Visit note: supplier of linear axis modules

The customer builds ball-screw and belt axes for one large electronics manufacturer and has to lower its price every year. It wants an AC servo motor of the 80 mm frame, 30,000 a year, at a middle price. They will ask about every minute of hand work.

**Ratings:** 750 W at 3000 rpm and 2.39 N m; 7.16 N m for up to three seconds. Their 220 V drive gives 5 A continuously and 16 A for three seconds. Its pole setting is free. No brake is needed.

**Feedback:** 2500 lines, with A, B, Z, U, V and W as RS-422 pairs, on a 5 V supply.

**Mounting:**
- Flange 80 mm square, pilot 70 h7 and 3 mm high, four M6 screws on a 90 mm circle, put in from the motor's side.
- Shaft 19 h6, ending 35 mm from the flange face, with a 6 x 6 x 25 key. Fitters pull pulleys on without a hammer.
- Pilots seize after some years, and the motor must still come off.

**Room:** at most 110 mm behind the flange face. Motors sit side by side, so only the cable side may pass the flange's outline, to 70 mm from the shaft's axis. At most 2.2 kg, since some motors ride on the axis.

**Load:** 392 N across the shaft, 20 mm in front of the flange, with 147 N along it, for 10,000 hours at rated speed.

**Surroundings:** air of 0 to 40 C, storage down to -20 C, no fan. The motor bolts to an aluminium plate of about 300 x 300 x 12 mm. IP65 except at the plugs. Some motors drive oil-filled gearboxes, so oil stands at the shaft.

**Leads:** two, ending in the drive's 4-way and 15-way plugs. Fitters lift motors by them.

We are a motor works. We have no clean room, and no machine that winds wire inside a core.

**Design reasoning**

**Torque from an 80 mm square**

The frame leaves room for a core 73 mm across once there is a wall round it. I try a 35 mm stack and a rotor of 45 mm. The shear at the air gap is then 2.39 / (π/2 × 0.045² × 0.035) = 21 kPa, which a motor cooled only through its flange can hold.

A distributed winding would run smoothly, but its heads stand about 15 mm out of the core at each end. Coils on single teeth stand out about 7 mm. The motor comes to 98 mm with them, and the longer heads would bring it to about 114 mm, over the limit of 110. So I take twelve teeth with one coil each, and ten poles.

A tooth 6.4 mm wide and 35 mm long carries 0.32 mWb at 1.43 T. Four coils of 46 turns make a phase, which I estimate at 0.56 N m per ampere when hot. Rated torque then takes 2.39 / 0.56 = 4.3 A. For the peak I allow 14 A: 14 × 0.56 = 7.8 N m, which leaves a tenth for saturation.

A phase has 184 turns of about 105 mm in 0.69 mm wire, or 0.89 ohm cold. Hot, at 1.25 ohm, the copper loses 3 × 4.3² × 1.25 = 69 W. With iron and friction I expect 90 W.

**Getting wire onto the teeth**

We cannot wind inside a core. Twelve separate tooth segments would solve that, but the bore's roundness would then depend on twelve joints. I split the core the other way, into a star of teeth joined at their tips and a yoke round it. The bore is punched in one piece. Finished coils slide on from outside in their liners, and the yoke is pressed over the teeth. The price is a 0.55 mm bridge between neighbouring tips, which leaks some flux.

The flux alternates at 5 × 50 = 250 Hz, so star and yoke are 100 sheets each of M270-35A, 0.35 mm thick. The rotor's flux is nearly steady, and 70 sheets of M400-50A at 0.5 mm do. All are stamped in progressive dies and phosphated.

PPS insulators cover the star's ends. The rear one carries a ring board that joins the coils, with 105 µm copper on both sides for the 14 A. Two sleeved wire links complete phases V and W. A keyed socket takes the three supply cores, so the motor opens without unsoldering.

Ten NdFeB magnets sit on flats of the rotor core. At 3000 rpm each pulls outward with 0.0096 × 0.0204 × 314² = 19 N. Epoxy holds that, and a glass bandage 0.2 mm thick backs it up. The air gap is 0.5 mm a side.

**One casting for flange and body**

An extruded tube with two end shields needs little tooling, but adds a joint, a fit and screws at the front. At 30,000 a year a die pays, so flange and body are one A380 casting. Its bores are cut in one chucking. The die asks for 0.5 degrees of draft, and the body narrows by 0.65 mm a side toward the rear.

A flute along each corner lets the M6 screws in. Two flange holes are tapped M8: the M6 screw passes through, and a jack screw in the thread pushes a seized motor off.

The hot housing is dropped over the stator with 0.07 mm of interference. At 100 C the aluminium has outgrown the steel by about 0.055 mm, so 0.015 mm is left, and retaining compound backs it. At -20 C the interference is about 0.10 mm, and the wall sees about 0.10 / 73 × 71,000 = 97 MPa.

**Shaft and bearings**

The side load acts 30.5 mm in front of the front bearing's middle, and the bearings are 61.5 mm apart. The rear one takes 392 × 30.5 / 61.5 = 194 N and the front one 586 N. The front bearing also takes the thrust, 147 N plus 90 N from the preload washer. A 6004 of 9.4 kN sees an equivalent load of about 740 N and lasts some 11,000 hours. A thin-section 61904 would save width, but stays under 5,000. Circlips, the shaft's collar and a housing shoulder locate the 6004 both ways. The rear 6002 floats, and lasts over 40,000 at about 280 N.

Bending peaks at the front bearing: 12 N m on 20 mm is 15 MPa, or about 60 with a notch factor of 4 for the circlip's groove, where the steel bears over 200. Strength therefore does not choose the steel. I take 42CrMo4 because the seal's track has to be hardened. At peak torque the keyway's flank, 7.5 mm from the axis, carries about 950 N on 57 mm², or 17 MPa. An M5 thread in the shaft's end draws pulleys on.

**Encoder without a clean room**

An optical disc wants clean air and careful centring. I use a magnet, 6 mm across, in a brass hub on the shaft's end, and an angle sensor on a board 2.5 mm from the magnet's face. Neither the sensor nor the RS-422 drivers are in the model yet; they have to be chosen. Three unevenly spaced posts let the board fit one way only.

**Water, oil and pulled leads**

The shaft seal's lip faces outward, so that oil or water presses it onto the shaft. It rubs at π × 0.020 × 50 = 3.1 m/s, where oiled FKM stands over 10. An O-ring of 1.5 mm cord, squeezed to 1.2, seals the end shield. A silicone gasket seals the moulded cover, and steel sleeves on the cover's screws set its squeeze at 0.6 mm.

Plugs on the back would cost length. Both leads leave forward instead, through a rubber grommet in an ear of the end shield. Two cast jaws grip the sheaths behind it, to keep a pull from the crimps. The earth core has its own screw and the most slack, and goes taut last.

**Order of assembly**

1. Build and impregnate the stator, and shrink the housing on. Fit the front bearing through the bore, then its circlip.
2. Build the rotor with its rear bearing and guide it in from the rear, since the magnets pull hard. Fit the shaft's circlip, then the seal.
3. Clamp both cables in the end shield on the bench and screw the shield on.
4. Fit hub and magnet, phase plug, earth lug and encoder board. Teach the sensor its zero, with a current fed to two phases at the cable's bare end.
5. Close the cover, stick the hot-surface warning on it, and fit the key and the lead plugs.

For service, five screws open the cover. A new encoder board needs its zero taught again.

**Check**

- 750 W, 2.39 and 7.16 N m: to be tested. I expect 4.3 A and 14 A, against 5 and 16.
- Heat on the given plate in air of 40 C: to be tested. I estimate the winding at 125 C, against 155 for class F, and the housing at 100 C. Bare metal that hot burns a hand at a touch, so a hot-surface warning sits on the cover's rear face, which stays in view when motors sit side by side. A sheet of instructions in each box, still to be written, calls for a guard, open to the air, wherever hands can reach the motor; the customer has yet to agree to it.
- 2500 lines and the RS-422 signals: to be tested, above all the magnetic sensor's accuracy. The cable has the six pairs.
- Mounting sizes: met, with flange 80, pilot 70 h7, bolt circle 90 and shaft 19 h6, 35 long. An M6 head has only about 0.15 mm beside it at the flute's root, so no washer fits. A knurled head leaves 0.04 mm, less than a casting varies, so the flute has to be widened at the flange. Over the two M8 threads it bears on a ring only 1 mm wide, so the sheet in the box limits the tightening torque to 3 N m. A screw then pulls with about 3 / (0.2 × 0.006) = 2500 N. The head's rounded rim leaves 19 mm² of the ring, which sees 2500 / 19 = 132 MPa, under the yield of A380. An oiled screw can bring 175 MPa, which is over it, so the limit has to be lowered. Friction under the four screws still holds about 4 × 2500 × 0.15 × 0.045 = 67 N m, against 7.16.
- Pulley: met, by the M5 thread. Removal by the M8 holes: to be tested on a seized pilot. The jack screws bear on the rims of the plate's M6 holes and may mark them, so the sheet has to ask for a headless M6 screw in each first.
- Length: met, 98 mm. Cable side: met by the body, 62 mm; the leads leave forward at 45 mm, and have to be turned up or down before the plate to stay within 70. The other sides stay inside the flange.
- Mass: about 1.8 kg, an estimate to be weighed.
- 10,000 hours under load: met for fatigue of both bearings, by only a tenth at the front one. Grease life near 100 C is to be tested.
- Storage at -20 C: to be tested. The shrink fit's 97 MPa is a mean, against a yield of about 160 MPa for A380, but the wall's thickness varies round the core. The peak at the flutes, at the tightest fit, has to be worked out before release.
- IP65, oil at the shaft, and the lip's wear on grease alone: to be tested. With sheet, sleeves and lugs at their worst, I expect the gasket to keep 0.25 mm of squeeze.
- Lifting by the leads, about 18 N: to be tested.
- Plugs: AMP, 4 and 15 ways; the customer has to confirm the type.
- Price: not costed, nor is the hand work timed; a quote needs both.

The weak spots are the 0.015 mm of shrink fit left when hot, most of which tolerances can use up, and the housing wall of 1.8 mm where the flutes pass the O-ring. A thicker wall is missed so far, and the model still has the thin one. It takes a smaller bore for the end shield, and the scallops cored beside that bore, the O-ring and the shield's rim have to be worked out anew with it. The yoke's outside still needs a tolerance that keeps the fit at 100 C.

design.py (build123d, millimetres) builds the pieces and their assembly, and ends with product, the parts list, where each made piece names the folder of its shop programs. Its other words: bodies: what moves as one, the first standing still; joins: how the copies of a body hold; joints: a tree, each at 0 in the pose drawn; flexible: thin and springy; cables: drawn only; order: each copy with the way it comes from, and how far; show: about six seconds of the product at work; stands: false if it is held, hung or bolted down; mounted: what a wall, door or bench holds; in_place: wound, tied or threaded where it sits; carries: the load of its use; yearly: how many are made in a year; spec: the ratings, loads, sizes and flows of such a product; drives: what moves each axis; tools: tool points with their payload; tolerances: datums, sizes and fits that matter, by piece. Part 1 of 2:

FILE: design.py
"""AC servo motor, 80 mm frame: 750 W, 220 V, 3000 rpm, 2.39 N m, ten poles, twelve slots, 2500-line encoder.

The pieces are built with z along the shaft, from the flange face toward the rear, and +x on the cable side."""

from math import cos, radians, sin, tan

from build123d import *


# Flange of the 80 mm servo frame
FRAME, FLANGE_T, FLANGE_R = 80, 7.5, 5
AXIS_HEIGHT = FRAME / 2
PILOT_D, PILOT_H = 70, 3
BOLT_CIRCLE, BOLT_HOLE, JACK_THREAD = 90, 6.6, 8
BOLT_AT = BOLT_CIRCLE / 2 * cos(radians(45))
PLAIN_HOLES = [(BOLT_AT, BOLT_AT), (-BOLT_AT, -BOLT_AT)]
JACK_HOLES = [(BOLT_AT, -BOLT_AT), (-BOLT_AT, BOLT_AT)]  # M8, for headless ISO 4026 jack screws; an M6 mounting screw passes through
POCKET_IN, POCKET_OUT, POCKET_DEPTH, POCKET_DRAFT, POCKET_R, POCKET_BLEND = 22.3, 31.6, 2, 15, 1.2, 0.4
POCKETS, POCKET_RIB = 3, 6
CHAMFER, EDGE_BREAK = 0.5, 0.3
PITCH = {3: 0.5, 4: 0.7, 5: 0.8, 8: 1.25}
TAP_DRILL = {3: 2.5, 4: 3.3, 5: 4.2, 8: 6.8}

# Housing
HOUSING_L, FLUTE_R, LOBE_R = 74.5, 5.7, 5
FLUTE_EASE = 1.5  # a flute's root has this much more radius than its half width; 2.9 of wall stay over the stator, 1.8 at the O-ring
BODY_DRAFT = 0.5  # the body narrows toward the rear to leave its die
STOCK = 0.5  # on the turned faces of both castings
FLOOR_Z, FLOOR_R, CAST_R, CORE_DRAFT = 3, 1, 0.6, 2
BOSS_D, BOSS_Z = 49, 20.5  # front bearing boss
RIBS, RIB_T, RIB_Z = 8, 3, 14  # to the flats and flutes, between the lobes
SPIGOT_BORE, LEAD_IN = 75, 1
ROOM_R, ROOM_STEP_Z = 35.7, 67  # the core at the floor, and where it widens for the spigot
SCALLOP_R, SCALLOP_CIRCLE, SCALLOP_ANGLE = 5, 64.45, 31.5  # the core lightens each of the eight lobes
SEAL_D, SEAL_W, SEAL_Z = 30, 5, -2.5  # DIN 3760 shaft seal 20 x 30 x 5; its open side and lip face outward, against water and gearbox oil
SEAL_SQUEEZE = 0.15
RELIEF_D = 36  # the shoulder bears on the outer ring only

# Bearings: bore, outside, width, outside of the inner ring
FRONT_BEARING, FRONT_BEARING_Z = (20, 42, 12, 27), 4.5  # 6004, located both ways
REAR_BEARING, REAR_BEARING_Z = (15, 32, 9, 20.4), 67.5  # 6002, floating
BALL_SHARE, RACE_PLAY = 0.28, 0.02
FRONT_BEARING_END = FRONT_BEARING_Z + FRONT_BEARING[2]
REAR_BEARING_END = REAR_BEARING_Z + REAR_BEARING[2]
FRONT_BEARING_MIDDLE, REAR_BEARING_MIDDLE = (FRONT_BEARING_Z + FRONT_BEARING_END) / 2, (REAR_BEARING_Z + REAR_BEARING_END) / 2
BORE_GROOVE_D, BORE_GROOVE_W, BORE_CLIP_T, BORE_CLIP_BAND, BORE_CLIP_LUG = 44.5, 1.85, 1.75, 4.1, 5.9  # DIN 472 42 x 1.75
SHAFT_GROOVE_D, SHAFT_GROOVE_W, SHAFT_CLIP_T, SHAFT_CLIP_BAND, SHAFT_CLIP_LUG = 19, 1.3, 1.2, 2.6, 4  # DIN 471 20 x 1.2
CLIP_EARS, CLIP_GAP, CLIP_EYE = 9, 2, 1.8
WAVE_IN, WAVE_OUT, WAVE_T, WAVE_ROOM, WAVE_PRESS, WAVES = 25, 31.7, 0.4, 2, 0.15, 3

# Stator: a star of twelve teeth takes finished coils from outside, and the yoke is pressed over it
STACK_Z, STACK_L = 28, 35  # each stack is built to its length within 0.25, a sheet more or less
STATOR_SHEET, ROTOR_SHEET = 0.35, 0.5  # star and yoke carry the alternating flux, the rotor a steady one
STATOR_COUNT, ROTOR_COUNT = round(STACK_L / STATOR_SHEET), round(STACK_L / ROTOR_SHEET)
STACK_END = STACK_Z + STACK_L
STATOR_D, STATOR_BORE, INDEX_NOTCH = 73, 46, 2
SHRINK_FIT = 0.07  # 100 MPa through the flutes' walls at -20 C; 0.02 is left at 100 C
SLOTS, TOOTH_W, SLOT_TOP, SLOT_BOTTOM, SLOT_R = 12, 6.4, 24.2, 32.5, 0.5
BRIDGE_W, BRIDGE_T = 2.4, 0.55  # bridges join the tooth tips and shut each slot against the rotor
TOOTH_KEY, TOOTH_FIT, TOOTH_PLAY = 0.8, 0.02, 0.02  # the teeth's ends in the yoke: depth, interference, side play
HALF_PITCH = 180 / SLOTS
PEGS, PEG_W, PEG_T, PEG_L, PEG_PLAY = 3, 2.2, 1, 2, 0.1  # the insulators' pegs stand behind the bridges
INSULATOR_BORE, INSULATOR_T, INSULATOR_H, INSULATOR_DRAFT, PLASTIC_DRAFT = 46.2, 2, 7, 0.6, 1
LINER_T, LINER_R, LINER_LAP = 0.18, 0.3, 5  # a liner goes right round each coil side and laps over itself
LINER_L = STACK_L + 2 * INSULATOR_T
TURNS, WIRE_D = 46, 0.69  # wound in layers on a former whose window would take 49 turns; drawn as one body
COIL_GAP, COIL_PLAY, COIL_END_PLAY = 0.8, 0.05, 0.5
TAIL_CIRCLE, TAIL_HOLE, TAIL_PROUD = 61.6, 1, 0.8
BOARD_T = 1.6
RING_BOARD_D, RING_BOARD_BORE, RING_BOARD_Z = 65, 46.4, STACK_END + INSULATOR_H
PHASE_CIRCLE, PHASE_ANGLE, PHASE_PITCH, PHASE_PIN, PHASE_HOLE, CORE_D = 52, 45, 5.08, 1, 1.6, 1.7  # socket for W, U and V
PHASE_SOCKET, PHASE_WALL, PHASE_FLOOR, PHASE_GRIP = (5.6, 16.5, 10), 0.8, 2, 5
PHASE_PEG, PHASE_PEG_D = (-1.8, -7.4), 0.8  # off the middle: the socket goes into the board one way
LINKS, LINK_SWEEP, LINK_D, LINK_BEND = ((102, 56), (162, 50)), 171, 1.2, 3.7  # start angle and circle of two wire links on the board

# Shaft and rotor
SHAFT_D, SHAFT_L, JOURNAL_Z = 19, 35, -4
CENTRE_ANGLE, END_CENTRE_D = 60, 6.5
END_THREAD, END_TAP, END_DRILL = 5, 12.5, 17  # draws a pulley on and holds it
STUB_CENTRE_D, STUB_PILOT_D, STUB_PILOT_L = 3.35, 1.6, 3.4  # DIN 332 A 1.6 x 3.35
KEY_W, KEY_L, KEY_Z, KEYWAY_DEPTH = 6, 25, -20, 3.5  # DIN 6885 A 6 x 6 x 25
COLLAR_D, ROTOR_SEAT_D, NECK_D, STUB_D, STUB_L = 25, 22, 18, 8, 4.5
BEARING_FIT, ROTOR_FIT, KEY_FIT = 0.01, 0.06, 0.03  # interference; journals k5, keyway P9
UNDERCUT = 0.2  # the grinding wheel's run-out at each bearing shoulder
TAB_W, TAB_H, TAB_PLAY = 4, 1, 0.1  # keys the laminations to the shaft
POLES, CORE_OUT, MAGNET_SEAT, MAGNET_W, MAGNET_PLAY, ROTOR_D = 10, 40.4, 18.6, 10.8, 0.1, 44.6
VENTS, VENT_CIRCLE, VENT_D, PUNCH_R = 5, 29.5, 3.5, 0.25
MAGNET_L, BANDAGE_T = 34, 0.2  # shorter than the shortest stack, so that no ring presses on a magnet
BALANCE_D, BALANCE_T = 43, 2.5  # the second ring is pressed and bonded against the stack, wherever that ends
STACK_ROOM = 0.3  # spare seat for a long stack
ROTOR_SEAT_Z, ROTOR_SEAT_END = STACK_Z - BALANCE_T, STACK_END + BALANCE_T + STACK_ROOM + LEAD_IN
TAB_WAY, TAB_FLOOR = (STACK_Z + EDGE_BREAK, ROTOR_SEAT_END + CHAMFER), ROTOR_SEAT_D / 2 - TAB_H - 2 * TAB_PLAY
HUB_Z = REAR_BEARING_END + CHAMFER
HUB_D, HUB_L, HUB_BORE_L, HUB_VENT, HUB_PLAY = 11, 9, 5, 4, 0.03
SENSOR_MAGNET_D, SENSOR_MAGNET_T, GLUE_PLAY = 6, 2.5, 0.05

# End shield, from its joint face
SHIELD_T, SHIELD_LOBE_R, SHIELD_DRAFT = 4.5, 3.5, 1.5
REAR_TAPER = HOUSING_L * tan(radians(BODY_DRAFT))
REAR_FLAT, REAR_FLUTE_R = FRAME / 2 - REAR_TAPER, FLUTE_R + REAR_TAPER
SHIELD_END = HOUSING_L + SHIELD_T
DECK_H, DECK_PLAY = 1.5, 0.2  # a raised deck fills the gasket's window and locates it
DECK, DECK_Z = SHIELD_T + DECK_H, SHIELD_END + DECK_H
SPIGOT_L, SPIGOT_PLAY, SPIGOT_IN, WEB_T, WEB_R = 4.5, 0.03, 69, 3, 0.8
ORING_BORE, ORING_CORD, ORING_GROOVE_D, ORING_GROOVE_W, ORING_Z = 72, 1.5, 72.6, 2.3, -2.2
REAR_BOSS_D, HUB_HOLE = 38, 13
REAR_BOSS_Z = REAR_BEARING_Z - CHAMFER - HOUSING_L
REAR_FLOOR_Z = REAR_BEARING_END + WAVE_ROOM - HOUSING_L
SCREW_OUT, SCREW_SIDE = 35, 21.5
SHIELD_SCREWS = [(SCREW_OUT, SCREW_SIDE), (-SCREW_SIDE, SCREW_OUT), (-SCREW_OUT, -SCREW_SIDE), (SCREW_SIDE, -SCREW_OUT)]
SHIELD_SCREW, SHIELD_HOLE, SHIELD_TAP, SHIELD_DRILL = (4, 12), 4.5, 9, 11.5
COVER_SCREW, COVER_HOLE = (3, 16), 4.2
BOARD_SCREW, BOARD_HOLE, POST_TAP, POST_DRILL = (3, 6), 3.2, 5.5, 7
POST_CIRCLE, POST_ANGLES, POST_D, POST_H = 39, (70, 180, 285), 7, 8  # uneven: the board fits one way
WINDOW_PLAY = 1  # round the phase socket
EARTH_SCREW, EARTH_AT, EARTH_BOSS_D, EARTH_BOSS_H = (4, 8), (6, 29), 9, 1.5  # the boss stands on both sides of the web
LUG_D, LUG_T, LUG_REACH, LUG_BARREL, LUG_L, LOCK_WASHER_T = 8, 0.8, 6.5, 3.2, 4.5, 0.5
EARTH_Z = DECK_Z + EARTH_BOSS_H

# Cable outlet: an ear of the end shield, under a hood of the cover
OUTLET_X, OUTLET_Y, CABLE_PITCH, EAR_R, OUTLET_R = 45.2, 1, 11.5, 9.3, 4.9
HOOD_SCREW, HOOD_LUG_R, HOOD_BLEND = (57.8, OUTLET_Y), 4.2, 0.8  # a fifth screw holds the hood's tip down
COVER_SCREWS = [*[(x, -y) for x, y in SHIELD_SCREWS], HOOD_SCREW]
POWER_CABLE_D, ENCODER_CABLE_D, PAIR_D = 7, 6, 1.1
CABLE_SEATS = [(CABLE_PITCH / 2, POWER_CABLE_D), (-CABLE_PITCH / 2, ENCODER_CABLE_D)]
BUSH_FLANGE_R, BUSH_FLANGE_T, BUSH_SQUEEZE, BUSH_LIP_R, BUSH_NOSE, BUSH_TAPER = 6, 1.5, 0.25, 5.7, 6, 12
JAW_R, JAW_W, JAW_WAIST, JAW_SEAT, JAW_HOLE = 6.3, 6.5, 6.2, 3.8, 3.4  # two jaws clamp both sheaths to a post of the shield
JAW_BITE, JAW_LAND, JAW_RAMP = 0.5, 2.5, 1  # the rib in each groove, with the jaws shut on each other
CLAMP_POST_T, CLAMP_POST_W = 6, 14
CLAMP_X, CLAMP_H = OUTLET_X - JAW_R, BUSH_FLANGE_T - BUSH_SQUEEZE + JAW_W / 2  # the post's face, and its screw over the deck
TAG_L, TAG_T, TAG_SLEEVE_T, TAG_SLEEVE_LAP = 26, 0.2, 0.3, 4.5  # a marker under a clear sleeve
PLUG_PITCH, PLUG_L, PLUG_RIM = 4.14, 23.7, 1.5  # AMP Mini-Universal MATE-N-LOK
PLUG_LATCH = [(0, 0), (2, 0), (2, 1.5), (10, 1.5), (10, 0.5), (12.5, 2.5), (-6, 2.5), (-6, 1.5), (0, 1.5)]

# Encoder cover, from its rim
GASKET_T, GASKET_GAP, GASKET_HOLE = 2.5, 1.9, 4.6  # 40 Shore A, squeezed 0.6, and 0.25 at the worst of sheet, sleeve and lug
SLEEVE_D, SLEEVE_BORE = 4, 3.2  # sleeves take the screws' force off the plastic, and limit the squeeze
COVER_Z = SHIELD_END + GASKET_GAP
MOTOR_L, NOTCH_END, LUG_END = 98, 84.5, 91
COVER_H = MOTOR_L - COVER_Z
COVER_LOBE_R, COVER_EDGE_R, COVER_DRAFT = 2, 0.8, 0.6
NOTCH_OUT, NOTCH_SIDE, NOTCH_R, NOTCH_DRAFT = 31, 17.5, 3, 3.5
COVER_WALL, COVER_ROOM_R, LUG_CORE_D = 2.5, 2.5, 4.4
WARNING_R, WARNING_CORNER, WARNING_T = 14.5, 1, 0.1  # a triangle with sides of 25, on the cover's rear face

# Encoder board
ENCODER_Z = DECK_Z + POST_H
ENCODER_D, ENCODER_FLAT, PHASE_FLAT = 48, 19, 22  # the second flat keeps 3 mm from the phase cores
SOCKET_WAYS, SOCKET_PITCH, SOCKET_W, SOCKET_DEPTH, SOCKET_H, SOCKET_WALL = 15, 1.25, 22, 4.05, 4.25, 0.6  # JST GH
SOCKET_MOUTH, BOARD_PLUG_L = ENCODER_FLAT - 1, 5.7
SOCKET_TAIL, BARB_L, BARB_W, BARB_H = (0.8, 0.3, 0.3), 1.2, 5, 0.35

ON_BASE = (Align.CENTER, Align.CENTER, Align.MIN)


def polar(diameter, angle):
    return diameter / 2 * cos(radians(angle)), diameter / 2 * sin(radians(angle))


def lean(length, angle):
    return length * tan(radians(angle))


POSTS = [polar(POST_CIRCLE, angle) for angle in POST_ANGLES]
PHASE_AT = polar(PHASE_CIRCLE, PHASE_ANGLE)
PHASE_PINS = [tuple(Vector(PHASE_CIRCLE / 2, k * PHASE_PITCH).rotate(Axis.Z, PHASE_ANGLE))[:2] for k in (-1, 0, 1)]
PHASE_PEG_AT = tuple(Vector(PHASE_AT) + Vector(PHASE_PEG).rotate(Axis.Z, PHASE_ANGLE))[:2]
INDEX_AT = polar(STATOR_D, 180 + HALF_PITCH)  # fixtures clock the sheets, and the stator in the housing, by this notch
VENT_PLACES = [polar(VENT_CIRCLE, k * 360 / VENTS) for k in range(VENTS)]

# Turned contours, as (radius, z)
STATOR_SEAT = [
    (SPIGOT_BORE / 2 + EDGE_BREAK, HOUSING_L), (SPIGOT_BORE / 2, HOUSING_L - LEAD_IN),
    (SPIGOT_BORE / 2, ROOM_STEP_Z + LEAD_IN), (STATOR_D / 2, ROOM_STEP_Z - LEAD_IN), (STATOR_D / 2, STACK_Z),
]
FRONT_SEAT = [
    (FRONT_BEARING[1] / 2 + CHAMFER, BOSS_Z), (FRONT_BEARING[1] / 2, BOSS_Z - CHAMFER), (FRONT_BEARING[1] / 2, FRONT_BEARING_Z),
    (RELIEF_D / 2, FRONT_BEARING_Z), (RELIEF_D / 2, FLOOR_Z), (SEAL_D / 2, FLOOR_Z),
]
SEAL_MOUTH = [(SEAL_D / 2, CHAMFER - PILOT_H), (SEAL_D / 2 + EDGE_BREAK, -PILOT_H)]
PILOT = [(PILOT_D / 2 - EDGE_BREAK, -PILOT_H), (PILOT_D / 2, EDGE_BREAK - PILOT_H), (PILOT_D / 2, 0)]
SPIGOT_R = (SPIGOT_BORE - SPIGOT_PLAY) / 2
SPIGOT = [(SPIGOT_R - EDGE_BREAK, -SPIGOT_L), (SPIGOT_R, EDGE_BREAK - SPIGOT_L), (SPIGOT_R, 0)]
REAR_SEAT = [(REAR_BEARING[1] / 2 + CHAMFER, REAR_BOSS_Z), (REAR_BEARING[1] / 2, REAR_BOSS_Z + CHAMFER), (REAR_BEARING[1] / 2, REAR_FLOOR_Z)]
FRONT_JOURNAL_R, REAR_JOURNAL_R = (FRONT_BEARING[0] + BEARING_FIT) / 2, (REAR_BEARING[0] + BEARING_FIT) / 2
ROTOR_SEAT_R, STUB_R = (ROTOR_SEAT_D + ROTOR_FIT) / 2, (STUB_D - HUB_PLAY) / 2
SHAFT_END = HUB_Z + STUB_L
CLIP_GROOVE = (SHAFT_GROOVE_D, FRONT_BEARING_Z - SHAFT_GROOVE_W)  # diameter, front flank
FRONT_UNDERCUT = (FRONT_BEARING[0] - 2 * UNDERCUT, FRONT_BEARING_END - SHAFT_GROOVE_W)
REAR_UNDERCUT = (REAR_BEARING[0] - 2 * UNDERCUT, REAR_BEARING_Z)
SHAFT_FRONT = [
    (SHAFT_D / 2 - CHAMFER, -SHAFT_L), (SHAFT_D / 2, CHAMFER - SHAFT_L), (SHAFT_D / 2, JOURNAL_Z - LEAD_IN),
    (FRONT_JOURNAL_R, JOURNAL_Z), (FRONT_JOURNAL_R, FRONT_BEARING_END),
    (COLLAR_D / 2 - EDGE_BREAK, FRONT_BEARING_END), (COLLAR_D / 2, FRONT_BEARING_END + EDGE_BREAK),
]
SHAFT_REAR = [
    (STUB_R - EDGE_BREAK, SHAFT_END), (STUB_R, SHAFT_END - CHAMFER), (STUB_R, HUB_Z),
    (REAR_JOURNAL_R - EDGE_BREAK, HUB_Z), (REAR_JOURNAL_R, REAR_BEARING_END), (REAR_JOURNAL_R, REAR_BEARING_Z),
    (NECK_D / 2, REAR_BEARING_Z), (NECK_D / 2, ROTOR_SEAT_END),
    (ROTOR_SEAT_R - EDGE_BREAK, ROTOR_SEAT_END), (ROTOR_SEAT_R, ROTOR_SEAT_END - LEAD_IN), (ROTOR_SEAT_R, ROTOR_SEAT_Z),
    (COLLAR_D / 2, ROTOR_SEAT_Z),
]


def half_section(points, blends=(), radius=0):
    """The section of a round feature, through (radius, z) points; the points in blends are rounded."""
    with BuildSketch(Plane.XZ) as section:
        Polygon(*points, align=None)
        if blends:
            fillet([section.vertices().sort_by_distance((*point, 0))[0] for point in blends], radius)
    return section.sketch


def closed_at(radius, contour):
    """The section between a turned contour and a cylinder of this radius."""
    return half_section([(radius, contour[0][1]), *contour, (radius, contour[-1][1])])


def body_outline(z, flat, flute_r, lobe_r, ear=False, lug=False):
    """A square with a flute round each mounting screw; with ear, also the cable outlet, and with lug, the screw's lug at its tip."""
    with BuildSketch(Plane.XY.offset(z)) as outline:
        Rectangle(2 * flat, 2 * (BOLT_AT - flute_r))
        Rectangle(2 * (BOLT_AT - flute_r), 2 * flat)
        fillet(outline.vertices().sort_by(SortBy.DISTANCE)[:4], flute_r + FLUTE_EASE)
        fillet(outline.vertices().sort_by(SortBy.DISTANCE)[-8:], lobe_r)
        if ear:
            with Locations((0, OUTLET_Y)):
                RectangleRounded(OUTLET_X + EAR_R, CABLE_PITCH + 2 * EAR_R, EAR_R, align=(Align.MIN, Align.CENTER))
            fillet(outline.vertices().sort_by_distance((flat - EAR_R, OUTLET_Y, 0))[:2], COVER_LOBE_R)
        if lug:
            SlotCenterPoint((OUTLET_X + EAR_R, OUTLET_Y), HOOD_SCREW, 2 * HOOD_LUG_R)
            fillet(outline.vertices().sort_by_distance((OUTLET_X + EAR_R, OUTLET_Y, 0))[:2], HOOD_BLEND)
    return outline.sketch


def drafted(sketch, height, angle):
    """A sketch drawn along z, up or down, with sides that lean inward."""
    way = (0, 0, 1 if height > 0 else -1)
    with BuildPart() as body:
        extrude(sketch, abs(height), dir=way)
        draft(body.faces().filter_by(Plane.XY, reverse=True), Plane(sketch.center(), z_dir=way), angle)
    return body.part


def tapped_holes(places, z, thread, tap_depth, drill_depth):
    """Blind tapped holes that open toward +z."""
    with BuildPart() as holes:
        for diameter, depth in ((thread, tap_depth), (TAP_DRILL[thread], drill_depth)):
            with BuildSketch(Plane.XY.offset(z)):
                with Locations(*places):
                    Circle(diameter / 2)
            extrude(amount=-depth)
    return holes.part


def housing_casting():
    """The housing as it leaves the die, with its bores and mounting holes cored."""
    seat_r, seat_z, seal_r = FRONT_BEARING[1] / 2 - EDGE_BREAK, FRONT_BEARING_Z + STOCK, SEAL_D / 2 - STOCK
    mouth_r = SPIGOT_BORE / 2 - STOCK / 2
    wall_foot, boss_foot = (ROOM_R, FLOOR_Z), (BOSS_D / 2 + lean(BOSS_Z - FLOOR_Z, CORE_DRAFT), FLOOR_Z)
    seat_foot = (seat_r - lean(BOSS_Z - seat_z, CORE_DRAFT), seat_z)
    room = [
        (0, HOUSING_L + STOCK), (mouth_r, HOUSING_L + STOCK), (mouth_r - lean(HOUSING_L + STOCK - ROOM_STEP_Z, BODY_DRAFT), ROOM_STEP_Z + LEAD_IN),
        (ROOM_R + lean(ROOM_STEP_Z - FLOOR_Z, BODY_DRAFT), ROOM_STEP_Z - LEAD_IN), wall_foot, boss_foot, (BOSS_D / 2, BOSS_Z), (seat_r, BOSS_Z),
        seat_foot, (seal_r, seat_z), (seal_r - EDGE_BREAK, -STOCK), (seal_r, -PILOT_H), (0, -PILOT_H),
    ]
    with BuildPart() as casting:
        with BuildSketch(Plane.XY.offset(-STOCK)):
            RectangleRounded(FRAME, FRAME, FLANGE_R)
        extrude(amount=FLANGE_T + STOCK, taper=BODY_DRAFT)
        add(drafted(body_outline(-STOCK, FRAME / 2, FLUTE_R, LOBE_R), HOUSING_L + 2 * STOCK, BODY_DRAFT))
        revolve(closed_at(0, [(PILOT_D / 2 + EDGE_BREAK, -PILOT_H), (PILOT_D / 2 + STOCK, -STOCK)]), Axis.Z)
        fillet(casting.edges(Select.LAST).sort_by(Axis.Z)[-1], CAST_R)
        with BuildSketch(Plane.XY.offset(-PILOT_H), mode=Mode.PRIVATE) as pockets:
            Circle(POCKET_OUT)
            Circle(POCKET_IN, mode=Mode.SUBTRACT)
            with PolarLocations(POCKET_OUT, POCKETS):
                Rectangle(POCKET_OUT, POCKET_RIB, mode=Mode.SUBTRACT)
            fillet(pockets.vertices(), POCKET_R)
        add([drafted(pocket, POCKET_DEPTH, POCKET_DRAFT) for pocket in pockets.sketch.faces()], mode=Mode.SUBTRACT)
        fillet(casting.edges(Select.LAST).filter_by(Plane.XY), POCKET_BLEND)
        revolve(half_section(room, (wall_foot, boss_foot, seat_foot), FLOOR_R), Axis.Z, mode=Mode.SUBTRACT)
        with BuildSketch(Plane.XY.offset(FLOOR_Z - STOCK)):
            with PolarLocations((BOSS_D / 2 + ROOM_R) / 2, RIBS):
                Rectangle(ROOM_R - BOSS_D / 2 + FLOOR_R, RIB_T)
        extrude(amount=RIB_Z - FLOOR_Z + STOCK, taper=CORE_DRAFT)
        fillet(casting.edges(Select.NEW).filter_by_position(Axis.Z, 0, RIB_Z - 1), CAST_R)
        scallop_l = HOUSING_L + STOCK - FLOOR_Z - FLOOR_R
        for side in (1, -1):
            with Locations((0, 0, FLOOR_Z + FLOOR_R)), PolarLocations(SCALLOP_CIRCLE / 2, 4, side * SCALLOP_ANGLE):
                Cone(SCALLOP_R - lean(scallop_l, BODY_DRAFT), SCALLOP_R, scallop_l, align=ON_BASE, mode=Mode.SUBTRACT)
        with BuildSketch(Plane.XY.offset(-STOCK)):
            with Locations(*PLAIN_HOLES, *JACK_HOLES):
                Circle(BOLT_HOLE / 2 - EDGE_BREAK)
        extrude(amount=FLANGE_T + STOCK, taper=CORE_DRAFT, mode=Mode.SUBTRACT)
    return casting.part


def make_housing():
    with BuildPart() as housing:
        add(housing_casting())
        split(bisect_by=Plane.XY.offset(HOUSING_L), keep=Keep.BOTTOM)
        revolve(closed_at(FRAME, PILOT), Axis.Z, mode=Mode.SUBTRACT)
        flange_face = housing.faces().filter_by(Plane.XY).filter_by_position(Axis.Z, -EDGE_BREAK, EDGE_BREAK)[0]
        chamfer(flange_face.outer_wire().edges(), CHAMFER)
        revolve(closed_at(0, STATOR_SEAT), Axis.Z, mode=Mode.SUBTRACT)
        revolve(closed_at(0, FRONT_SEAT + SEAL_MOUTH), Axis.Z, mode=Mode.SUBTRACT)
        with Locations((0, 0, FRONT_BEARING_END)):
            Cylinder(BORE_GROOVE_D / 2, BORE_GROOVE_W, align=ON_BASE, mode=Mode.SUBTRACT)
        with Locations(*PLAIN_HOLES):
            Hole(BOLT_HOLE / 2, FLANGE_T)
            Cone(BOLT_HOLE / 2 + EDGE_BREAK, BOLT_HOLE / 2, EDGE_BREAK, align=ON_BASE, mode=Mode.SUBTRACT)
        with Locations(*JACK_HOLES):
            Hole(JACK_THREAD / 2, FLANGE_T)
        add(tapped_holes(SHIELD_SCREWS, HOUSING_L, SHIELD_SCREW[0], SHIELD_TAP, SHIELD_DRILL), mode=Mode.SUBTRACT)
    return housing.part


def shield_casting():
    """The end shield as it leaves the die, but for the phase socket's window."""
    web_z, seat_r, floor_z = DECK - WEB_T, REAR_BEARING[1] / 2 - EDGE_BREAK, REAR_FLOOR_Z - STOCK
    rim_foot = (SPIGOT_IN / 2 - lean(web_z + SPIGOT_L, 2 * CORE_DRAFT), web_z)
    boss_foot = (REAR_BOSS_D / 2 + lean(web_z - REAR_BOSS_Z, CORE_DRAFT), web_z)
    seat_foot = (seat_r - STOCK, floor_z)
    dish = [
        (0, SHIELD_T), (SPIGOT_R + STOCK, SHIELD_T), (SPIGOT_R + STOCK, -STOCK), (SPIGOT_R + EDGE_BREAK, -SPIGOT_L), (SPIGOT_IN / 2, -SPIGOT_L),
        rim_foot, boss_foot, (REAR_BOSS_D / 2, REAR_BOSS_Z), (seat_r, REAR_BOSS_Z), seat_foot, (0, floor_z),
    ]
    with BuildPart() as casting:
        add(drafted(body_outline(-STOCK, REAR_FLAT, REAR_FLUTE_R, SHIELD_LOBE_R, ear=True, lug=True), SHIELD_T + STOCK, SHIELD_DRAFT))
        Hole(SPIGOT_R)
        revolve(half_section(dish, (rim_foot, boss_foot, seat_foot), WEB_R), Axis.Z)
        fillet(casting.edges().filter_by(GeomType.CIRCLE).filter_by_position(Axis.Z, -2 * STOCK, 0).sort_by(SortBy.RADIUS)[-1], CHAMFER)
        add(drafted(cover_room(SHIELD_T, COVER_WALL + DECK_PLAY), DECK_H, NOTCH_DRAFT))
        fillet(casting.edges(Select.LAST).group_by(Axis.Z)[0], CHAMFER)
        with BuildSketch(Plane.XY.offset(DECK)):
            with Locations(*POSTS):
                Circle(POST_D / 2)
        extrude(amount=POST_H + STOCK, taper=CORE_DRAFT)
        fillet(casting.edges(Select.LAST).group_by(Axis.Z)[0], WEB_R)
        with BuildSketch(Plane.XY.offset(DECK), mode=Mode.PRIVATE) as clamp_post:
            with Locations((CLAMP_X + STOCK, OUTLET_Y)):
                RectangleRounded(CLAMP_POST_T + STOCK, CLAMP_POST_W, FLOOR_R, align=(Align.MAX, Align.CENTER))
        add(drafted(clamp_post.sketch, CLAMP_H + JAW_W / 2, CORE_DRAFT))
        fillet(casting.edges(Select.LAST).group_by(Axis.Z)[0], CAST_R)
        for side in (Plane((*EARTH_AT, DECK)), Plane((*EARTH_AT, web_z), z_dir=(0, 0, -1))):
            with Locations(side):
                Cone(EARTH_BOSS_D / 2, EARTH_BOSS_D / 2 - EDGE_BREAK, EARTH_BOSS_H, align=ON_BASE)
        with BuildSketch(Plane((OUTLET_X, OUTLET_Y, DECK), x_dir=(0, 1, 0), z_dir=(0, 0, -1))):
            SlotCenterToCenter(CABLE_PITCH, 2 * OUTLET_R)
        extrude(amount=DECK + STOCK, taper=CORE_DRAFT, mode=Mode.SUBTRACT)
    return casting.part


def socket_window():
    """The cored opening through which the phase socket stands, so that the plug goes in once the shield is on."""
    with BuildSketch(Plane.XY.offset(DECK)) as window:
        with Locations(PHASE_AT):
            RectangleRounded(PHASE_SOCKET[0] + 2 * WINDOW_PLAY, PHASE_SOCKET[1] + 2 * WINDOW_PLAY, FLOOR_R, rotation=PHASE_ANGLE)
    return drafted(window.sketch, -WEB_T, NOTCH_DRAFT)


def make_end_shield():
    with BuildPart() as shield:
        add(shield_casting())
        add(socket_window(), mode=Mode.SUBTRACT)
        split(bisect_by=Plane.XY.offset(DECK + POST_H), keep=Keep.BOTTOM)
        revolve(closed_at(FRAME, SPIGOT), Axis.Z, mode=Mode.SUBTRACT)
        groove = [(ORING_GROOVE_D / 2, ORING_Z + side * ORING_GROOVE_W / 2) for side in (-1, 1)]
        revolve(closed_at(FRAME, groove), Axis.Z, mode=Mode.SUBTRACT)
        revolve(closed_at(0, REAR_SEAT), Axis.Z, mode=Mode.SUBTRACT)
        Hole(HUB_HOLE / 2)
        for places, diameter in ((SHIELD_SCREWS, SHIELD_HOLE), (COVER_SCREWS, COVER_SCREW[0]), ([EARTH_AT], EARTH_SCREW[0])):
            with Locations(*places):
                Hole(diameter / 2)
        add(tapped_holes(POSTS, DECK + POST_H, BOARD_SCREW[0], POST_TAP, POST_DRILL), mode=Mode.SUBTRACT)
        with Locations((CLAMP_X, OUTLET_Y, DECK)):
            Box(JAW_R, 2 * CLAMP_POST_W, POST_H, align=(Align.MIN, Align.CENTER, Align.MIN), mode=Mode.SUBTRACT)
        with Locations(Plane((CLAMP_X, OUTLET_Y, DECK + CLAMP_H), z_dir=(1, 0, 0))):
            Hole(COVER_SCREW[0] / 2, CLAMP_POST_T)
    return shield.part


def corner_notches(z, side):
    """One corner of each of the four lobes: side 1 at the end shield's screws, -1 at the cover's."""
    with BuildSketch(Plane.XY.offset(z)) as notches:
        with PolarLocations(0, 4):
            with Locations((NOTCH_OUT, side * NOTCH_SIDE)):
                RectangleRounded(4 * NOTCH_R, 4 * NOTCH_R, NOTCH_R, align=(Align.MIN, Align.MIN if side > 0 else Align.MAX))
    return notches.sketch


def screw_notches():
    """The room that the cover leaves for the heads of the end shield's screws."""
    with BuildPart() as notches:
        extrude(corner_notches(0, 1), NOTCH_END - COVER_Z, taper=NOTCH_DRAFT)
    return notches.part


def cover_room(z=0, wall=COVER_WALL):
    """The inside of the cover at its rim."""
    flat, side, lug, hood_r = REAR_FLAT - wall, NOTCH_SIDE - wall, NOTCH_OUT - wall, EAR_R - wall
    with BuildSketch(Plane.XY.offset(z)) as room:
        Rectangle(2 * lug, 2 * lug)
        across_flutes = BOLT_CIRCLE - 2 * (REAR_FLUTE_R + wall)
        Rectangle(across_flutes, across_flutes, rotation=45, mode=Mode.INTERSECT)
        Rectangle(2 * flat, 2 * side)
        Rectangle(2 * side, 2 * flat)
        fillet(room.vertices(), COVER_ROOM_R)
        with Locations((0, OUTLET_Y)):
            RectangleRounded(OUTLET_X + hood_r, CABLE_PITCH + 2 * hood_r, hood_r, align=(Align.MIN, Align.CENTER))
        hood_sides = [OUTLET_Y + way * (CABLE_PITCH / 2 + hood_r) for way in (1, -1)]
        fillet([room.vertices().sort_by_distance((flat, y, 0))[0] for y in hood_sides], HOOD_BLEND)
    return room.sketch


def cover_skin():
    """The outside of the cover, with the recesses for four screws and the lug for the fifth."""
    with BuildPart() as skin:
        add(drafted(body_outline(0, REAR_FLAT, REAR_FLUTE_R, COVER_LOBE_R, ear=True), COVER_H, COVER_DRAFT))
        for recess in corner_notches(COVER_H, -1).faces():
            add(drafted(recess, LUG_END - MOTOR_L, PLASTIC_DRAFT), mode=Mode.SUBTRACT)
        fillet(skin.faces().sort_by(Axis.Z)[-1].edges(), COVER_EDGE_R)
        with BuildSketch(mode=Mode.PRIVATE) as lug:
            SlotCenterPoint((OUTLET_X + EAR_R, OUTLET_Y), HOOD_SCREW, 2 * HOOD_LUG_R)
        add(drafted(lug.sketch, LUG_END - COVER_Z, COVER_DRAFT))
        fillet(skin.edges(Select.NEW).filter_by(Plane.XY, reverse=True), HOOD_BLEND)
    return skin.part


def make_encoder_cover():
    with BuildPart() as cover:
        add(cover_skin())
        add(drafted(cover_room(), COVER_H - COVER_WALL, COVER_DRAFT), mode=Mode.SUBTRACT)
        fillet(cover.edges(Select.LAST).group_by(Axis.Z)[-1], COVER_EDGE_R)
        add(screw_notches(), mode=Mode.SUBTRACT)
        with BuildSketch(Plane.XY.offset(NOTCH_END - COVER_Z)):
            with Locations(*SHIELD_SCREWS):
                Circle(LUG_CORE_D / 2)
        extrude(amount=MOTOR_L - NOTCH_END - COVER_WALL, taper=COVER_DRAFT, mode=Mode.SUBTRACT)
        hole_l = LUG_END - COVER_Z
        with Locations(*COVER_SCREWS):
            Cone(COVER_HOLE / 2 + lean(hole_l, COVER_DRAFT), COVER_HOLE / 2, hole_l, align=ON_BASE, mode=Mode.SUBTRACT)
    return cover.part


def make_cover_sleeve():
    return ring(SLEEVE_D, SLEEVE_BORE, LUG_END - SHIELD_END)


def make_warning_label():
    """One corner points to +x."""
    with BuildPart() as label:
        with BuildSketch() as triangle:
            RegularPolygon(WARNING_R, 3)
            fillet(triangle.vertices(), WARNING_CORNER)
        extrude(amount=WARNING_T)
    return label.part


def make_cover_gasket():
    with BuildPart() as gasket:
        extrude(body_outline(0, REAR_FLAT, REAR_FLUTE_R, COVER_LOBE_R, ear=True, lug=True), GASKET_T)
        extrude(cover_room(), GASKET_T, mode=Mode.SUBTRACT)
        extrude(corner_notches(0, 1), GASKET_T, mode=Mode.SUBTRACT)
        with Locations(*COVER_SCREWS):
            Hole(GASKET_HOLE / 2)
    return gasket.part


def make_cable_grommet():
    """Seals both cables in the ear, between a flange inside and a lip outside; z = 0 is the underside of the flange."""
    with BuildPart() as bush:
        with BuildSketch():
            SlotCenterToCenter(CABLE_PITCH, 2 * BUSH_FLANGE_R, rotation=90)
        extrude(amount=BUSH_FLANGE_T)
        with BuildSketch(Plane.YX):
            SlotCenterToCenter(CABLE_PITCH, 2 * (OUTLET_R + BUSH_SQUEEZE))
        extrude(amount=DECK, taper=CORE_DRAFT)
        with BuildSketch(Plane.YX.offset(DECK)):
            SlotCenterToCenter(CABLE_PITCH, 2 * BUSH_LIP_R)
        extrude(amount=BUSH_NOSE, taper=BUSH_TAPER)
        for y, diameter in CABLE_SEATS:
            with Locations((0, y)):
                Hole(diameter / 2 - BUSH_SQUEEZE)
    return bush.part


def jaw_blank():
    """A clamp jaw without its grooves and hole."""
    with BuildPart() as blank:
        with BuildSketch(Plane.YZ):
            SlotCenterToCenter(CABLE_PITCH, 2 * JAW_R)
            with Locations((0, JAW_SEAT)):
                Trapezoid(JAW_WAIST, JAW_R, 90 + NOTCH_DRAFT, align=(Align.CENTER, Align.MIN), mode=Mode.SUBTRACT)
        extrude(amount=JAW_W, both=True)
        with BuildSketch(Plane.XZ):
            Trapezoid(JAW_W, 2 * JAW_R, 90 - NOTCH_DRAFT, align=(Align.CENTER, Align.MIN))
        extrude(amount=CABLE_PITCH + JAW_R, both=True, mode=Mode.INTERSECT)
    return blank.part


def make_cable_clamp():
    """One of two like jaws; they meet at z = 0, and the cables run along x."""
    with BuildPart() as jaw:
        add(jaw_blank())
        for y, diameter in CABLE_SEATS:
            half = [(JAW_LAND / 2, diameter / 2 - JAW_BITE), (JAW_LAND / 2 + JAW_RAMP, diameter / 2), (JAW_W, diameter / 2 + JAW_BITE), (JAW_W, 0)]
            with BuildSketch(Plane((0, y, 0))):
                Polygon(*half, *[(-x, r) for x, r in reversed(half)], align=None)
            revolve(axis=Axis((0, y, 0), (1, 0, 0)), mode=Mode.SUBTRACT)
        Cone(JAW_HOLE / 2 + lean(JAW_SEAT, CORE_DRAFT), JAW_HOLE / 2, JAW_SEAT, align=ON_BASE, mode=Mode.SUBTRACT)
    return jaw.part


def star_face(bore, reach):
    """A ring of tooth tips, with twelve teeth that point outward."""
    with BuildSketch() as star:
        RegularPolygon(SLOT_TOP, SLOTS, major_radius=False)
        with PolarLocations(reach, SLOTS, HALF_PITCH):
            Rectangle(reach - bore / 2, TOOTH_W, align=(Align.MAX, Align.CENTER))
        fillet(star.vertices().sort_by(SortBy.DISTANCE)[-2 * SLOTS:], PUNCH_R)
        fillet(star.vertices().sort_by(SortBy.DISTANCE)[:2 * SLOTS], SLOT_R)
        Circle(bore / 2, mode=Mode.SUBTRACT)
    return star.sketch


def make_stator_lamination():
    with BuildPart() as lamination:
        with BuildSketch():
            add(star_face(STATOR_BORE, SLOT_BOTTOM + TOOTH_KEY + TOOTH_FIT))
            with PolarLocations(STATOR_BORE / 2 + BRIDGE_T, SLOTS):
                RectangleRounded(BRIDGE_W, BRIDGE_W, PUNCH_R, align=(Align.MIN, Align.CENTER), mode=Mode.SUBTRACT)
        extrude(amount=STATOR_SHEET)
    return lamination.part


def make_yoke_lamination():
    with BuildPart() as lamination:
        Cylinder((STATOR_D + SHRINK_FIT) / 2, STATOR_SHEET, align=ON_BASE)
        with BuildSketch() as window:
            RegularPolygon(SLOT_BOTTOM, SLOTS, major_radius=False)
            with PolarLocations(SLOT_BOTTOM, SLOTS, HALF_PITCH):
                Rectangle(2 * TOOTH_KEY, TOOTH_W + 2 * TOOTH_PLAY)
            fillet(window.vertices(), PUNCH_R)
        extrude(amount=STATOR_SHEET, mode=Mode.SUBTRACT)
        with Locations(INDEX_AT):
            Hole(INDEX_NOTCH / 2)
    return lamination.part


def make_stator_insulator():
    """Covers one end of the star; its collar keeps the coils from the rotor, and at the rear carries the connection board."""
    with BuildPart() as insulator:
        with BuildSketch():
            add(star_face(INSULATOR_BORE, SLOT_BOTTOM - PEG_PLAY), rotation=HALF_PITCH)
        extrude(amount=INSULATOR_T)
        with BuildSketch(Plane.XY.offset(INSULATOR_T), mode=Mode.PRIVATE) as collar:
            RegularPolygon(SLOT_TOP, SLOTS, major_radius=False, rotation=HALF_PITCH)
            Circle(INSULATOR_BORE / 2, mode=Mode.SUBTRACT)
        add(drafted(collar.sketch, INSULATOR_H - INSULATOR_T, INSULATOR_DRAFT))
        with BuildSketch():
            with PolarLocations(STATOR_BORE / 2 + BRIDGE_T + PEG_PLAY, PEGS, HALF_PITCH):
                Rectangle(PEG_T, PEG_W, align=(Align.MIN, Align.CENTER))
        extrude(amount=-PEG_L)
        chamfer(insulator.edges().group_by(Axis.Z)[0], EDGE_BREAK)
    return insulator.part


def coil_flank(x, layers=0):
    """A point on the side of a coil that faces its neighbour, with so many layers of liner on it; the tooth lies along +x."""
    return x, lean(x, HALF_PITCH) - (COIL_GAP / 2 - layers * LINER_T) / cos(radians(HALF_PITCH))


COIL_IN, COIL_OUT = SLOT_TOP + COIL_PLAY + LINER_T, SLOT_BOTTOM - COIL_PLAY - LINER_T
COIL_WINDOW = TOOTH_W + 2 * (COIL_PLAY + LINER_T)


def liner_wrap(layer):
    """The inner (0) or outer (1) face of a liner: from the coil's flank, once round the coil side, and over its own start."""
    top, bottom, tooth = COIL_IN - layer * LINER_T, COIL_OUT + layer * LINER_T, COIL_WINDOW / 2 - layer * LINER_T
    start, lap = COIL_OUT - CHAMFER, layer + 1.1
    return [coil_flank(start, layer), coil_flank(top, layer), (top, tooth), (bottom, tooth), coil_flank(bottom, lap), coil_flank(start - LINER_LAP, lap)]


def make_slot_liner():
    """z = 0 is the middle of the stack."""
    inner, outer = liner_wrap(0), liner_wrap(1)
    with BuildPart() as liner:
        with BuildSketch() as fold:
            Polygon(*outer, *reversed(inner), align=None)
            for corners, radius in ((inner, LINER_R), (outer, LINER_R + LINER_T)):
                fillet([fold.vertices().sort_by_distance((*corner, 0))[0] for corner in corners[2:4]], radius)
        extrude(amount=LINER_L / 2, both=True)
    return liner.part


def make_coil():
    """The turns for a tooth that lies along +x, with both wire ends; z = 0 is the middle of the coil."""
    length = LINER_L + COIL_END_PLAY
    with BuildPart() as coil:
        for x, half_width in (coil_flank(COIL_IN), coil_flank(COIL_OUT)):
            build = half_width - COIL_WINDOW / 2
            with BuildSketch(Plane.YZ.offset(x)):
                RectangleRounded(2 * half_width, length + 2 * build, build)
        loft(ruled=True)
        with BuildSketch(Plane.YZ):
            Rectangle(COIL_WINDOW, length)
        extrude(amount=SLOT_BOTTOM, mode=Mode.SUBTRACT)
        chamfer(coil.edges(Select.LAST).filter_by(Plane.YZ), LINER_R)
        with BuildSketch(Plane.XY.offset(length / 2 + 1)):
            with Locations(polar(TAIL_CIRCLE, HALF_PITCH / 2), polar(TAIL_CIRCLE, -HALF_PITCH / 2)):
                Circle(WIRE_D / 2)
        extrude(amount=INSULATOR_H - INSULATOR_T + BOARD_T + TAIL_PROUD - 1)
    return coil.part


def make_connection_board():
    with BuildPart() as board:
        Cylinder(RING_BOARD_D / 2, BOARD_T, align=ON_BASE)
        Hole(RING_BOARD_BORE / 2)
        with PolarLocations(TAIL_CIRCLE / 2, 2 * SLOTS, HALF_PITCH / 2):
            Hole(TAIL_HOLE / 2)
        with Locations(*PHASE_PINS):
            Hole(PHASE_HOLE / 2)
        with Locations(PHASE_PEG_AT):
            Hole(TAIL_HOLE / 2)
    return board.part


def make_phase_plug():
    """As it sits in its socket, which stands on z = 0; a groove off the middle keys it, and its barb faces +x."""
    depth, width, height = PHASE_SOCKET
    with BuildPart() as plug:
        with BuildSketch(Plane.XY.offset(PHASE_FLOOR)):
            Rectangle(depth - 2 * PHASE_WALL, width - 2 * PHASE_WALL)
            with Locations((PHASE_WALL - depth / 2, PHASE_PITCH / 2)):
                Rectangle(2 * PHASE_WALL, PHASE_WALL, mode=Mode.SUBTRACT)
        extrude(amount=height - PHASE_FLOOR + PHASE_GRIP)
        with BuildSketch(Plane.XZ):
            with Locations((depth / 2 - PHASE_WALL, height - 2 * PHASE_WALL)):
                Polygon((0, -BARB_L), (BARB_H, 0), (0, 0), align=None)
        extrude(amount=BARB_W / 2, both=True)
        with Locations((0, 0, height + PHASE_GRIP)):
            with GridLocations(0, PHASE_PITCH, 1, len(PHASE_PINS)):
                Hole(CORE_D / 2, PHASE_FLOOR)
    return plug.part


def make_phase_socket():
    with BuildPart() as socket:
        Box(*PHASE_SOCKET, align=ON_BASE)
        chamfer(socket.edges().group_by(Axis.Z)[-1], EDGE_BREAK)
        add(make_phase_plug(), mode=Mode.SUBTRACT)
        with GridLocations(0, PHASE_PITCH, 1, len(PHASE_PINS)):
            Box(PHASE_PIN, PHASE_PIN, BOARD_T, align=(Align.CENTER, Align.CENTER, Align.MAX))
        with Locations((*PHASE_PEG, -BOARD_T)):
            Cylinder(PHASE_PEG_D / 2, BOARD_T, align=ON_BASE)
    return socket.part


def centre_hole(mouth, bore):
    """The cone that a grinder's centre runs in; it opens toward +z at z = 0."""
    with BuildPart() as centre:
        Cone(bore / 2, mouth / 2, lean((mouth - bore) / 2, 90 - CENTRE_ANGLE / 2), align=(Align.CENTER, Align.CENTER, Align.MAX))
    return centre.part


def make_shaft():
    """Both keyways lie on +x."""
    end_centre, stub_centre = centre_hole(END_CENTRE_D, TAP_DRILL[END_THREAD]), centre_hole(STUB_CENTRE_D, STUB_PILOT_D)
    end_thread = tapped_holes([(0, 0)], 0, END_THREAD, END_TAP, END_DRILL)
    with BuildPart() as shaft:
        revolve(closed_at(0, SHAFT_FRONT + SHAFT_REAR[::-1]), Axis.Z)
        with Locations(Plane.YX.offset(SHAFT_L)):
            add([end_centre, end_thread], mode=Mode.SUBTRACT)
        with Locations((0, 0, SHAFT_END)):
            add(stub_centre, mode=Mode.SUBTRACT)
            Hole(STUB_PILOT_D / 2, STUB_PILOT_L)
        for diameter, z in (CLIP_GROOVE, FRONT_UNDERCUT, REAR_UNDERCUT):
            revolve(closed_at(COLLAR_D, [(diameter / 2, z), (diameter / 2, z + SHAFT_GROOVE_W)]), Axis.Z, mode=Mode.SUBTRACT)
        with BuildSketch(Plane.YZ.offset(SHAFT_D / 2 - KEYWAY_DEPTH)):
            with Locations((0, KEY_Z)):
                SlotOverall(KEY_L, KEY_W - KEY_FIT, rotation=90)
        extrude(amount=KEY_W, mode=Mode.SUBTRACT)
        with BuildSketch(Plane.YZ.offset(TAB_FLOOR)):
            with Locations((0, sum(TAB_WAY) / 2)):
                SlotCenterToCenter(TAB_WAY[1] - TAB_WAY[0], TAB_W, rotation=90)
        extrude(amount=TAB_W, mode=Mode.SUBTRACT)
    return shaft.part


def make_rotor_lamination():
    with BuildPart() as lamination:
        with BuildSketch():
            Circle(CORE_OUT / 2)
            Circle(ROTOR_SEAT_D / 2, mode=Mode.SUBTRACT)
            with Locations((ROTOR_SEAT_D / 2, 0)):
                RectangleRounded(2 * TAB_H, TAB_W - 2 * TAB_PLAY, PUNCH_R)
            with PolarLocations(MAGNET_SEAT, POLES):
                RectangleRounded(MAGNET_W / 2, MAGNET_W + 2 * MAGNET_PLAY, PUNCH_R, align=(Align.MIN, Align.CENTER), mode=Mode.SUBTRACT)
            with Locations(*VENT_PLACES):
                Circle(VENT_D / 2, mode=Mode.SUBTRACT)
        extrude(amount=ROTOR_SHEET)
    return lamination.part


def make_rotor_magnet():
    with BuildPart() as magnet:
        with BuildSketch() as loaf:
            with Locations((MAGNET_SEAT, 0)):
                Rectangle(MAGNET_W, MAGNET_W, align=(Align.MIN, Align.CENTER))
            Circle(ROTOR_D / 2, mode=Mode.INTERSECT)
            chamfer(loaf.vertices(), EDGE_BREAK)
        extrude(amount=MAGNET_L)
    return magnet.part


def ring(outside, bore, height):
    with BuildPart() as part:
        Cylinder(outside / 2, height, align=ON_BASE)
        Hole(bore / 2)
    return part.part


def make_balance_ring():
    return ring(BALANCE_D, ROTOR_SEAT_D, BALANCE_T)


def make_rotor_bandage():
    return ring(ROTOR_D + 2 * BANDAGE_T, ROTOR_D, MAGNET_L)

def make_magnet_hub():
    with BuildPart() as hub:
        Cylinder(HUB_D / 2, HUB_L, align=ON_BASE)
        Cylinder(STUB_D / 2, HUB_BORE_L, align=ON_BASE, mode=Mode.SUBTRACT)
        with Locations((0, 0, HUB_L)):
            CounterBoreHole(HUB_VENT / 2, (SENSOR_MAGNET_D + GLUE_PLAY) / 2, SENSOR_MAGNET_T)
        ends = hub.edges().filter_by(GeomType.CIRCLE).group_by(Axis.Z)
        chamfer(ends[0] + ends[-1], EDGE_BREAK)
    return hub.part


def make_encoder_magnet():
    with BuildPart() as magnet:
        Cylinder(SENSOR_MAGNET_D / 2, SENSOR_MAGNET_T, align=ON_BASE)
    return magnet.part


def make_encoder_board():
    with BuildPart() as board:
        Cylinder(ENCODER_D / 2, BOARD_T, align=ON_BASE)
        split(bisect_by=Plane.YZ.offset(ENCODER_FLAT), keep=Keep.BOTTOM)
        split(bisect_by=Plane.YZ.rotated((0, 0, PHASE_ANGLE)).offset(PHASE_FLAT), keep=Keep.BOTTOM)
        with Locations(*POSTS):
            Hole(BOARD_HOLE / 2)
    return board.part


def make_encoder_socket():
    """Its mouth is at x = 0 and faces +x; a rib off the middle keys the plug, and the roof takes its barb."""
    with BuildPart() as socket:
        Box(SOCKET_DEPTH, SOCKET_W, SOCKET_H, align=(Align.MAX, Align.CENTER, Align.MIN))
        add(make_board_plug(), mode=Mode.SUBTRACT)
        with Locations((-SOCKET_DEPTH, 0)):
            with GridLocations(0, SOCKET_PITCH, 1, SOCKET_WAYS):
                Box(*SOCKET_TAIL, align=(Align.MAX, Align.CENTER, Align.MIN))
    return socket.part


def make_board_plug():
    with BuildPart() as plug:
        with BuildSketch(Plane.YZ.offset(SOCKET_WALL - SOCKET_DEPTH)):
            with Locations((0, SOCKET_H / 2)):
                Rectangle((SOCKET_WAYS + 1) * SOCKET_PITCH, SOCKET_H - 2 * SOCKET_WALL)
            with Locations((SOCKET_W / 3, SOCKET_WALL)):
                Rectangle(SOCKET_WALL, 2 * SOCKET_WALL, mode=Mode.SUBTRACT)
        extrude(amount=BOARD_PLUG_L)
        with BuildSketch(Plane.XZ):
            with Locations((-2 * SOCKET_WALL, SOCKET_H - SOCKET_WALL)):
                Polygon((-BARB_L, 0), (0, 0), (0, BARB_H), align=None)
        extrude(amount=BARB_W / 2, both=True)
    return plug.part


def make_cable_plug(columns, rows):
    """Lies on z = 0; the cable enters at x = 0, and the latch is on top."""
    width, height = columns * PLUG_PITCH + PLUG_RIM, rows * PLUG_PITCH + PLUG_RIM
    with BuildPart() as plug:
        Box(PLUG_L / 2, width, height, align=(Align.MIN, Align.CENTER, Align.MIN))
        fillet(plug.edges().filter_by(Axis.X), CHAMFER)
        nose = Plane((PLUG_L / 2, 0, height / 2), x_dir=(0, 1, 0), z_dir=(1, 0, 0))
        with BuildSketch(nose):
            with GridLocations(PLUG_PITCH, PLUG_PITCH, columns, rows):
                RectangleRounded(PLUG_PITCH - CHAMFER, PLUG_PITCH - CHAMFER, CHAMFER)
                Circle(PLUG_PITCH / 3, mode=Mode.SUBTRACT)
        extrude(amount=PLUG_L / 2)
        with BuildSketch(Plane.XZ):
            with Locations((PLUG_L / 3, height)):
                Polygon(*PLUG_LATCH, align=None)
        extrude(amount=PLUG_PITCH / 2, both=True)
    return plug.part


def make_inner_ring(bore, outside, width, shoulder):
    with BuildPart() as inner:
        add(ring(shoulder, bore, width))
        with Locations((0, 0, width / 2)):
            Torus((bore + outside) / 4, BALL_SHARE * (outside - bore) / 2 + RACE_PLAY, mode=Mode.SUBTRACT)
    return inner.part


def make_outer_ring(bore, outside, width, shoulder):
    with BuildPart() as outer:
        add(ring(outside, shoulder + 2 * EDGE_BREAK, width))
        chamfer(outer.edges().filter_by(GeomType.CIRCLE).group_by(SortBy.RADIUS)[-1], EDGE_BREAK)
        with Locations((0, 0, width / 2)):
            Torus((bore + outside) / 4, BALL_SHARE * (outside - bore) / 2)
    return outer.part


def make_circlip(groove_d, band, lug, thickness):
    """band and lug reach outward from the groove on a shaft (positive), and inward in a bore (negative)."""
    with BuildPart() as clip:
        with BuildSketch():
            Circle(groove_d / 2 + max(band, 0))
            with Locations((groove_d / 2 + lug / 2, 0)):
                RectangleRounded(abs(lug) - 1, CLIP_EARS, 1)
                Rectangle(2 * abs(lug), CLIP_GAP, mode=Mode.SUBTRACT)
                with GridLocations(0, (CLIP_EARS + CLIP_GAP) / 2, 1, 2):
                    Circle(CLIP_EYE / 2, mode=Mode.SUBTRACT)
            if band > 0:
                Circle(groove_d / 2, mode=Mode.SUBTRACT)
            else:
                with BuildSketch(mode=Mode.SUBTRACT):
                    Circle(groove_d / 2 + band)
                    with Locations((groove_d / 2 + lug / 2, 0)):
                        RectangleRounded(abs(lug) - 1, CLIP_EARS, 1, mode=Mode.SUBTRACT)
        extrude(amount=thickness)
    return clip.part


def make_wave_washer():
    """Presses the rear bearing with 90 N. It is 3.8 high when free, and drawn just higher than its room"""
    swing, start = (WAVE_ROOM - WAVE_T) / 2 + WAVE_PRESS, (WAVE_ROOM - WAVE_T) / 2
    with BuildLine() as rims:
        for diameter in (WAVE_IN, WAVE_OUT):
            Spline([(*polar(diameter, angle), start + swing * cos(radians(WAVES * angle))) for angle in range(0, 360, 15)], periodic=True)
    with BuildPart() as washer:
        add(Solid.extrude(Face.make_surface_from_curves(*rims.edges()), (0, 0, WAVE_T)))
    return washer.part


def make_shaft_seal():
    """z = 0 is the closed back, and the lip points to +z."""
    shaft, seat = FRONT_BEARING[0] / 2, SEAL_D / 2 + SEAL_SQUEEZE
    section = [
        (shaft + 0.3, 0.3), (shaft + 2, 0.3), (shaft + 2.3, 0), (seat - CHAMFER, 0), (seat, CHAMFER), (seat, SEAL_W - CHAMFER), (seat - CHAMFER, SEAL_W),
        (seat - 1.4, SEAL_W), (seat - 1.4, 1.5), (shaft + 1.5, 1.5), (shaft + 1.3, SEAL_W - CHAMFER), (shaft + 0.5, SEAL_W - CHAMFER),
        (shaft - SEAL_SQUEEZE, SEAL_W - 1.3), (shaft - SEAL_SQUEEZE, SEAL_W - 1.7), (shaft + 0.3, 1.5),
    ]
    with BuildPart() as seal:
        revolve(half_section(section), Axis.Z)
    return seal.part


def make_o_ring():
    with BuildPart() as o_ring:
        Torus((ORING_BORE + ORING_CORD) / 2, ORING_CORD / 2)
    return o_ring.part


def make_key():
    with BuildPart() as key:
        with BuildSketch(Plane.YZ):
            SlotOverall(KEY_L, KEY_W, rotation=90)
        extrude(amount=KEY_W)
    return key.part


def shank(thread, length):
    with BuildPart() as part:
        Cylinder(thread / 2, length, align=(Align.CENTER, Align.CENTER, Align.MAX))
        chamfer(part.edges().sort_by(Axis.Z)[0], 0.12 * thread)
    return part.part


def make_cap_screw(thread, length, head_d=7, key_size=3):
    with BuildPart() as screw:
        Cylinder(head_d / 2, thread, align=ON_BASE)
        chamfer(screw.edges().sort_by(Axis.Z)[-1], EDGE_BREAK)
        add(shank(thread, length))
        with BuildSketch(Plane.XY.offset(thread)):
            RegularPolygon(key_size / 2, 6, major_radius=False)
        extrude(amount=-0.55 * thread, mode=Mode.SUBTRACT)
    return screw.part


def make_pan_screw(thread, length):
    head_d, head_h = {3: (5.6, 2.4), 4: (8, 3.1)}[thread]
    with BuildPart() as screw:
        Cylinder(head_d / 2, head_h, align=ON_BASE)
        fillet(screw.edges().sort_by(Axis.Z)[-1], head_h / 2)
        add(shank(thread, length))
        with BuildSketch(Plane.XY.offset(head_h)):
            Rectangle(thread, thread / 4)
            Rectangle(thread / 4, thread)
        extrude(amount=-thread / 2, mode=Mode.SUBTRACT)
    return screw.part


def make_earth_lug():
    with BuildPart() as lug:
        with BuildSketch():
            Circle(LUG_D / 2)
            Rectangle(LUG_REACH, LUG_BARREL, align=(Align.MIN, Align.CENTER))
        extrude(amount=LUG_T)
        Hole((EARTH_SCREW[0] + EDGE_BREAK) / 2)
        with Locations(Plane((LUG_REACH + LUG_L, 0, LUG_BARREL / 2), z_dir=(1, 0, 0))):
            Cylinder(LUG_BARREL / 2, LUG_L + LUG_T, align=(Align.CENTER, Align.CENTER, Align.MAX))
            Hole(CORE_D / 2, LUG_L)
    return lug.part


def make_lock_washer():
    return ring(LUG_D, EARTH_SCREW[0] + EDGE_BREAK, LOCK_WASHER_T)


def make_cable_tag():
    return ring(ENCODER_CABLE_D + 2 * TAG_T, ENCODER_CABLE_D, TAG_L)


def make_tag_sleeve():
    """Shrunk over the marker, and onto the cable beyond both its ends."""
    cable, tag = ENCODER_CABLE_D / 2, ENCODER_CABLE_D / 2 + TAG_T
    half = [(cable, -TAG_SLEEVE_LAP), (cable, -LEAD_IN), (tag, 0)]
    inside = [*half, *[(r, TAG_L - z) for r, z in reversed(half)]]
    with BuildPart() as sleeve:
        revolve(half_section([*inside, *[(r + TAG_SLEEVE_T, z) for r, z in reversed(inside)]]), Axis.Z)
    return sleeve.part


MOTOR = Location((0, 0, AXIS_HEIGHT), (-90, 0, 0))
KEY_ANGLE = 90
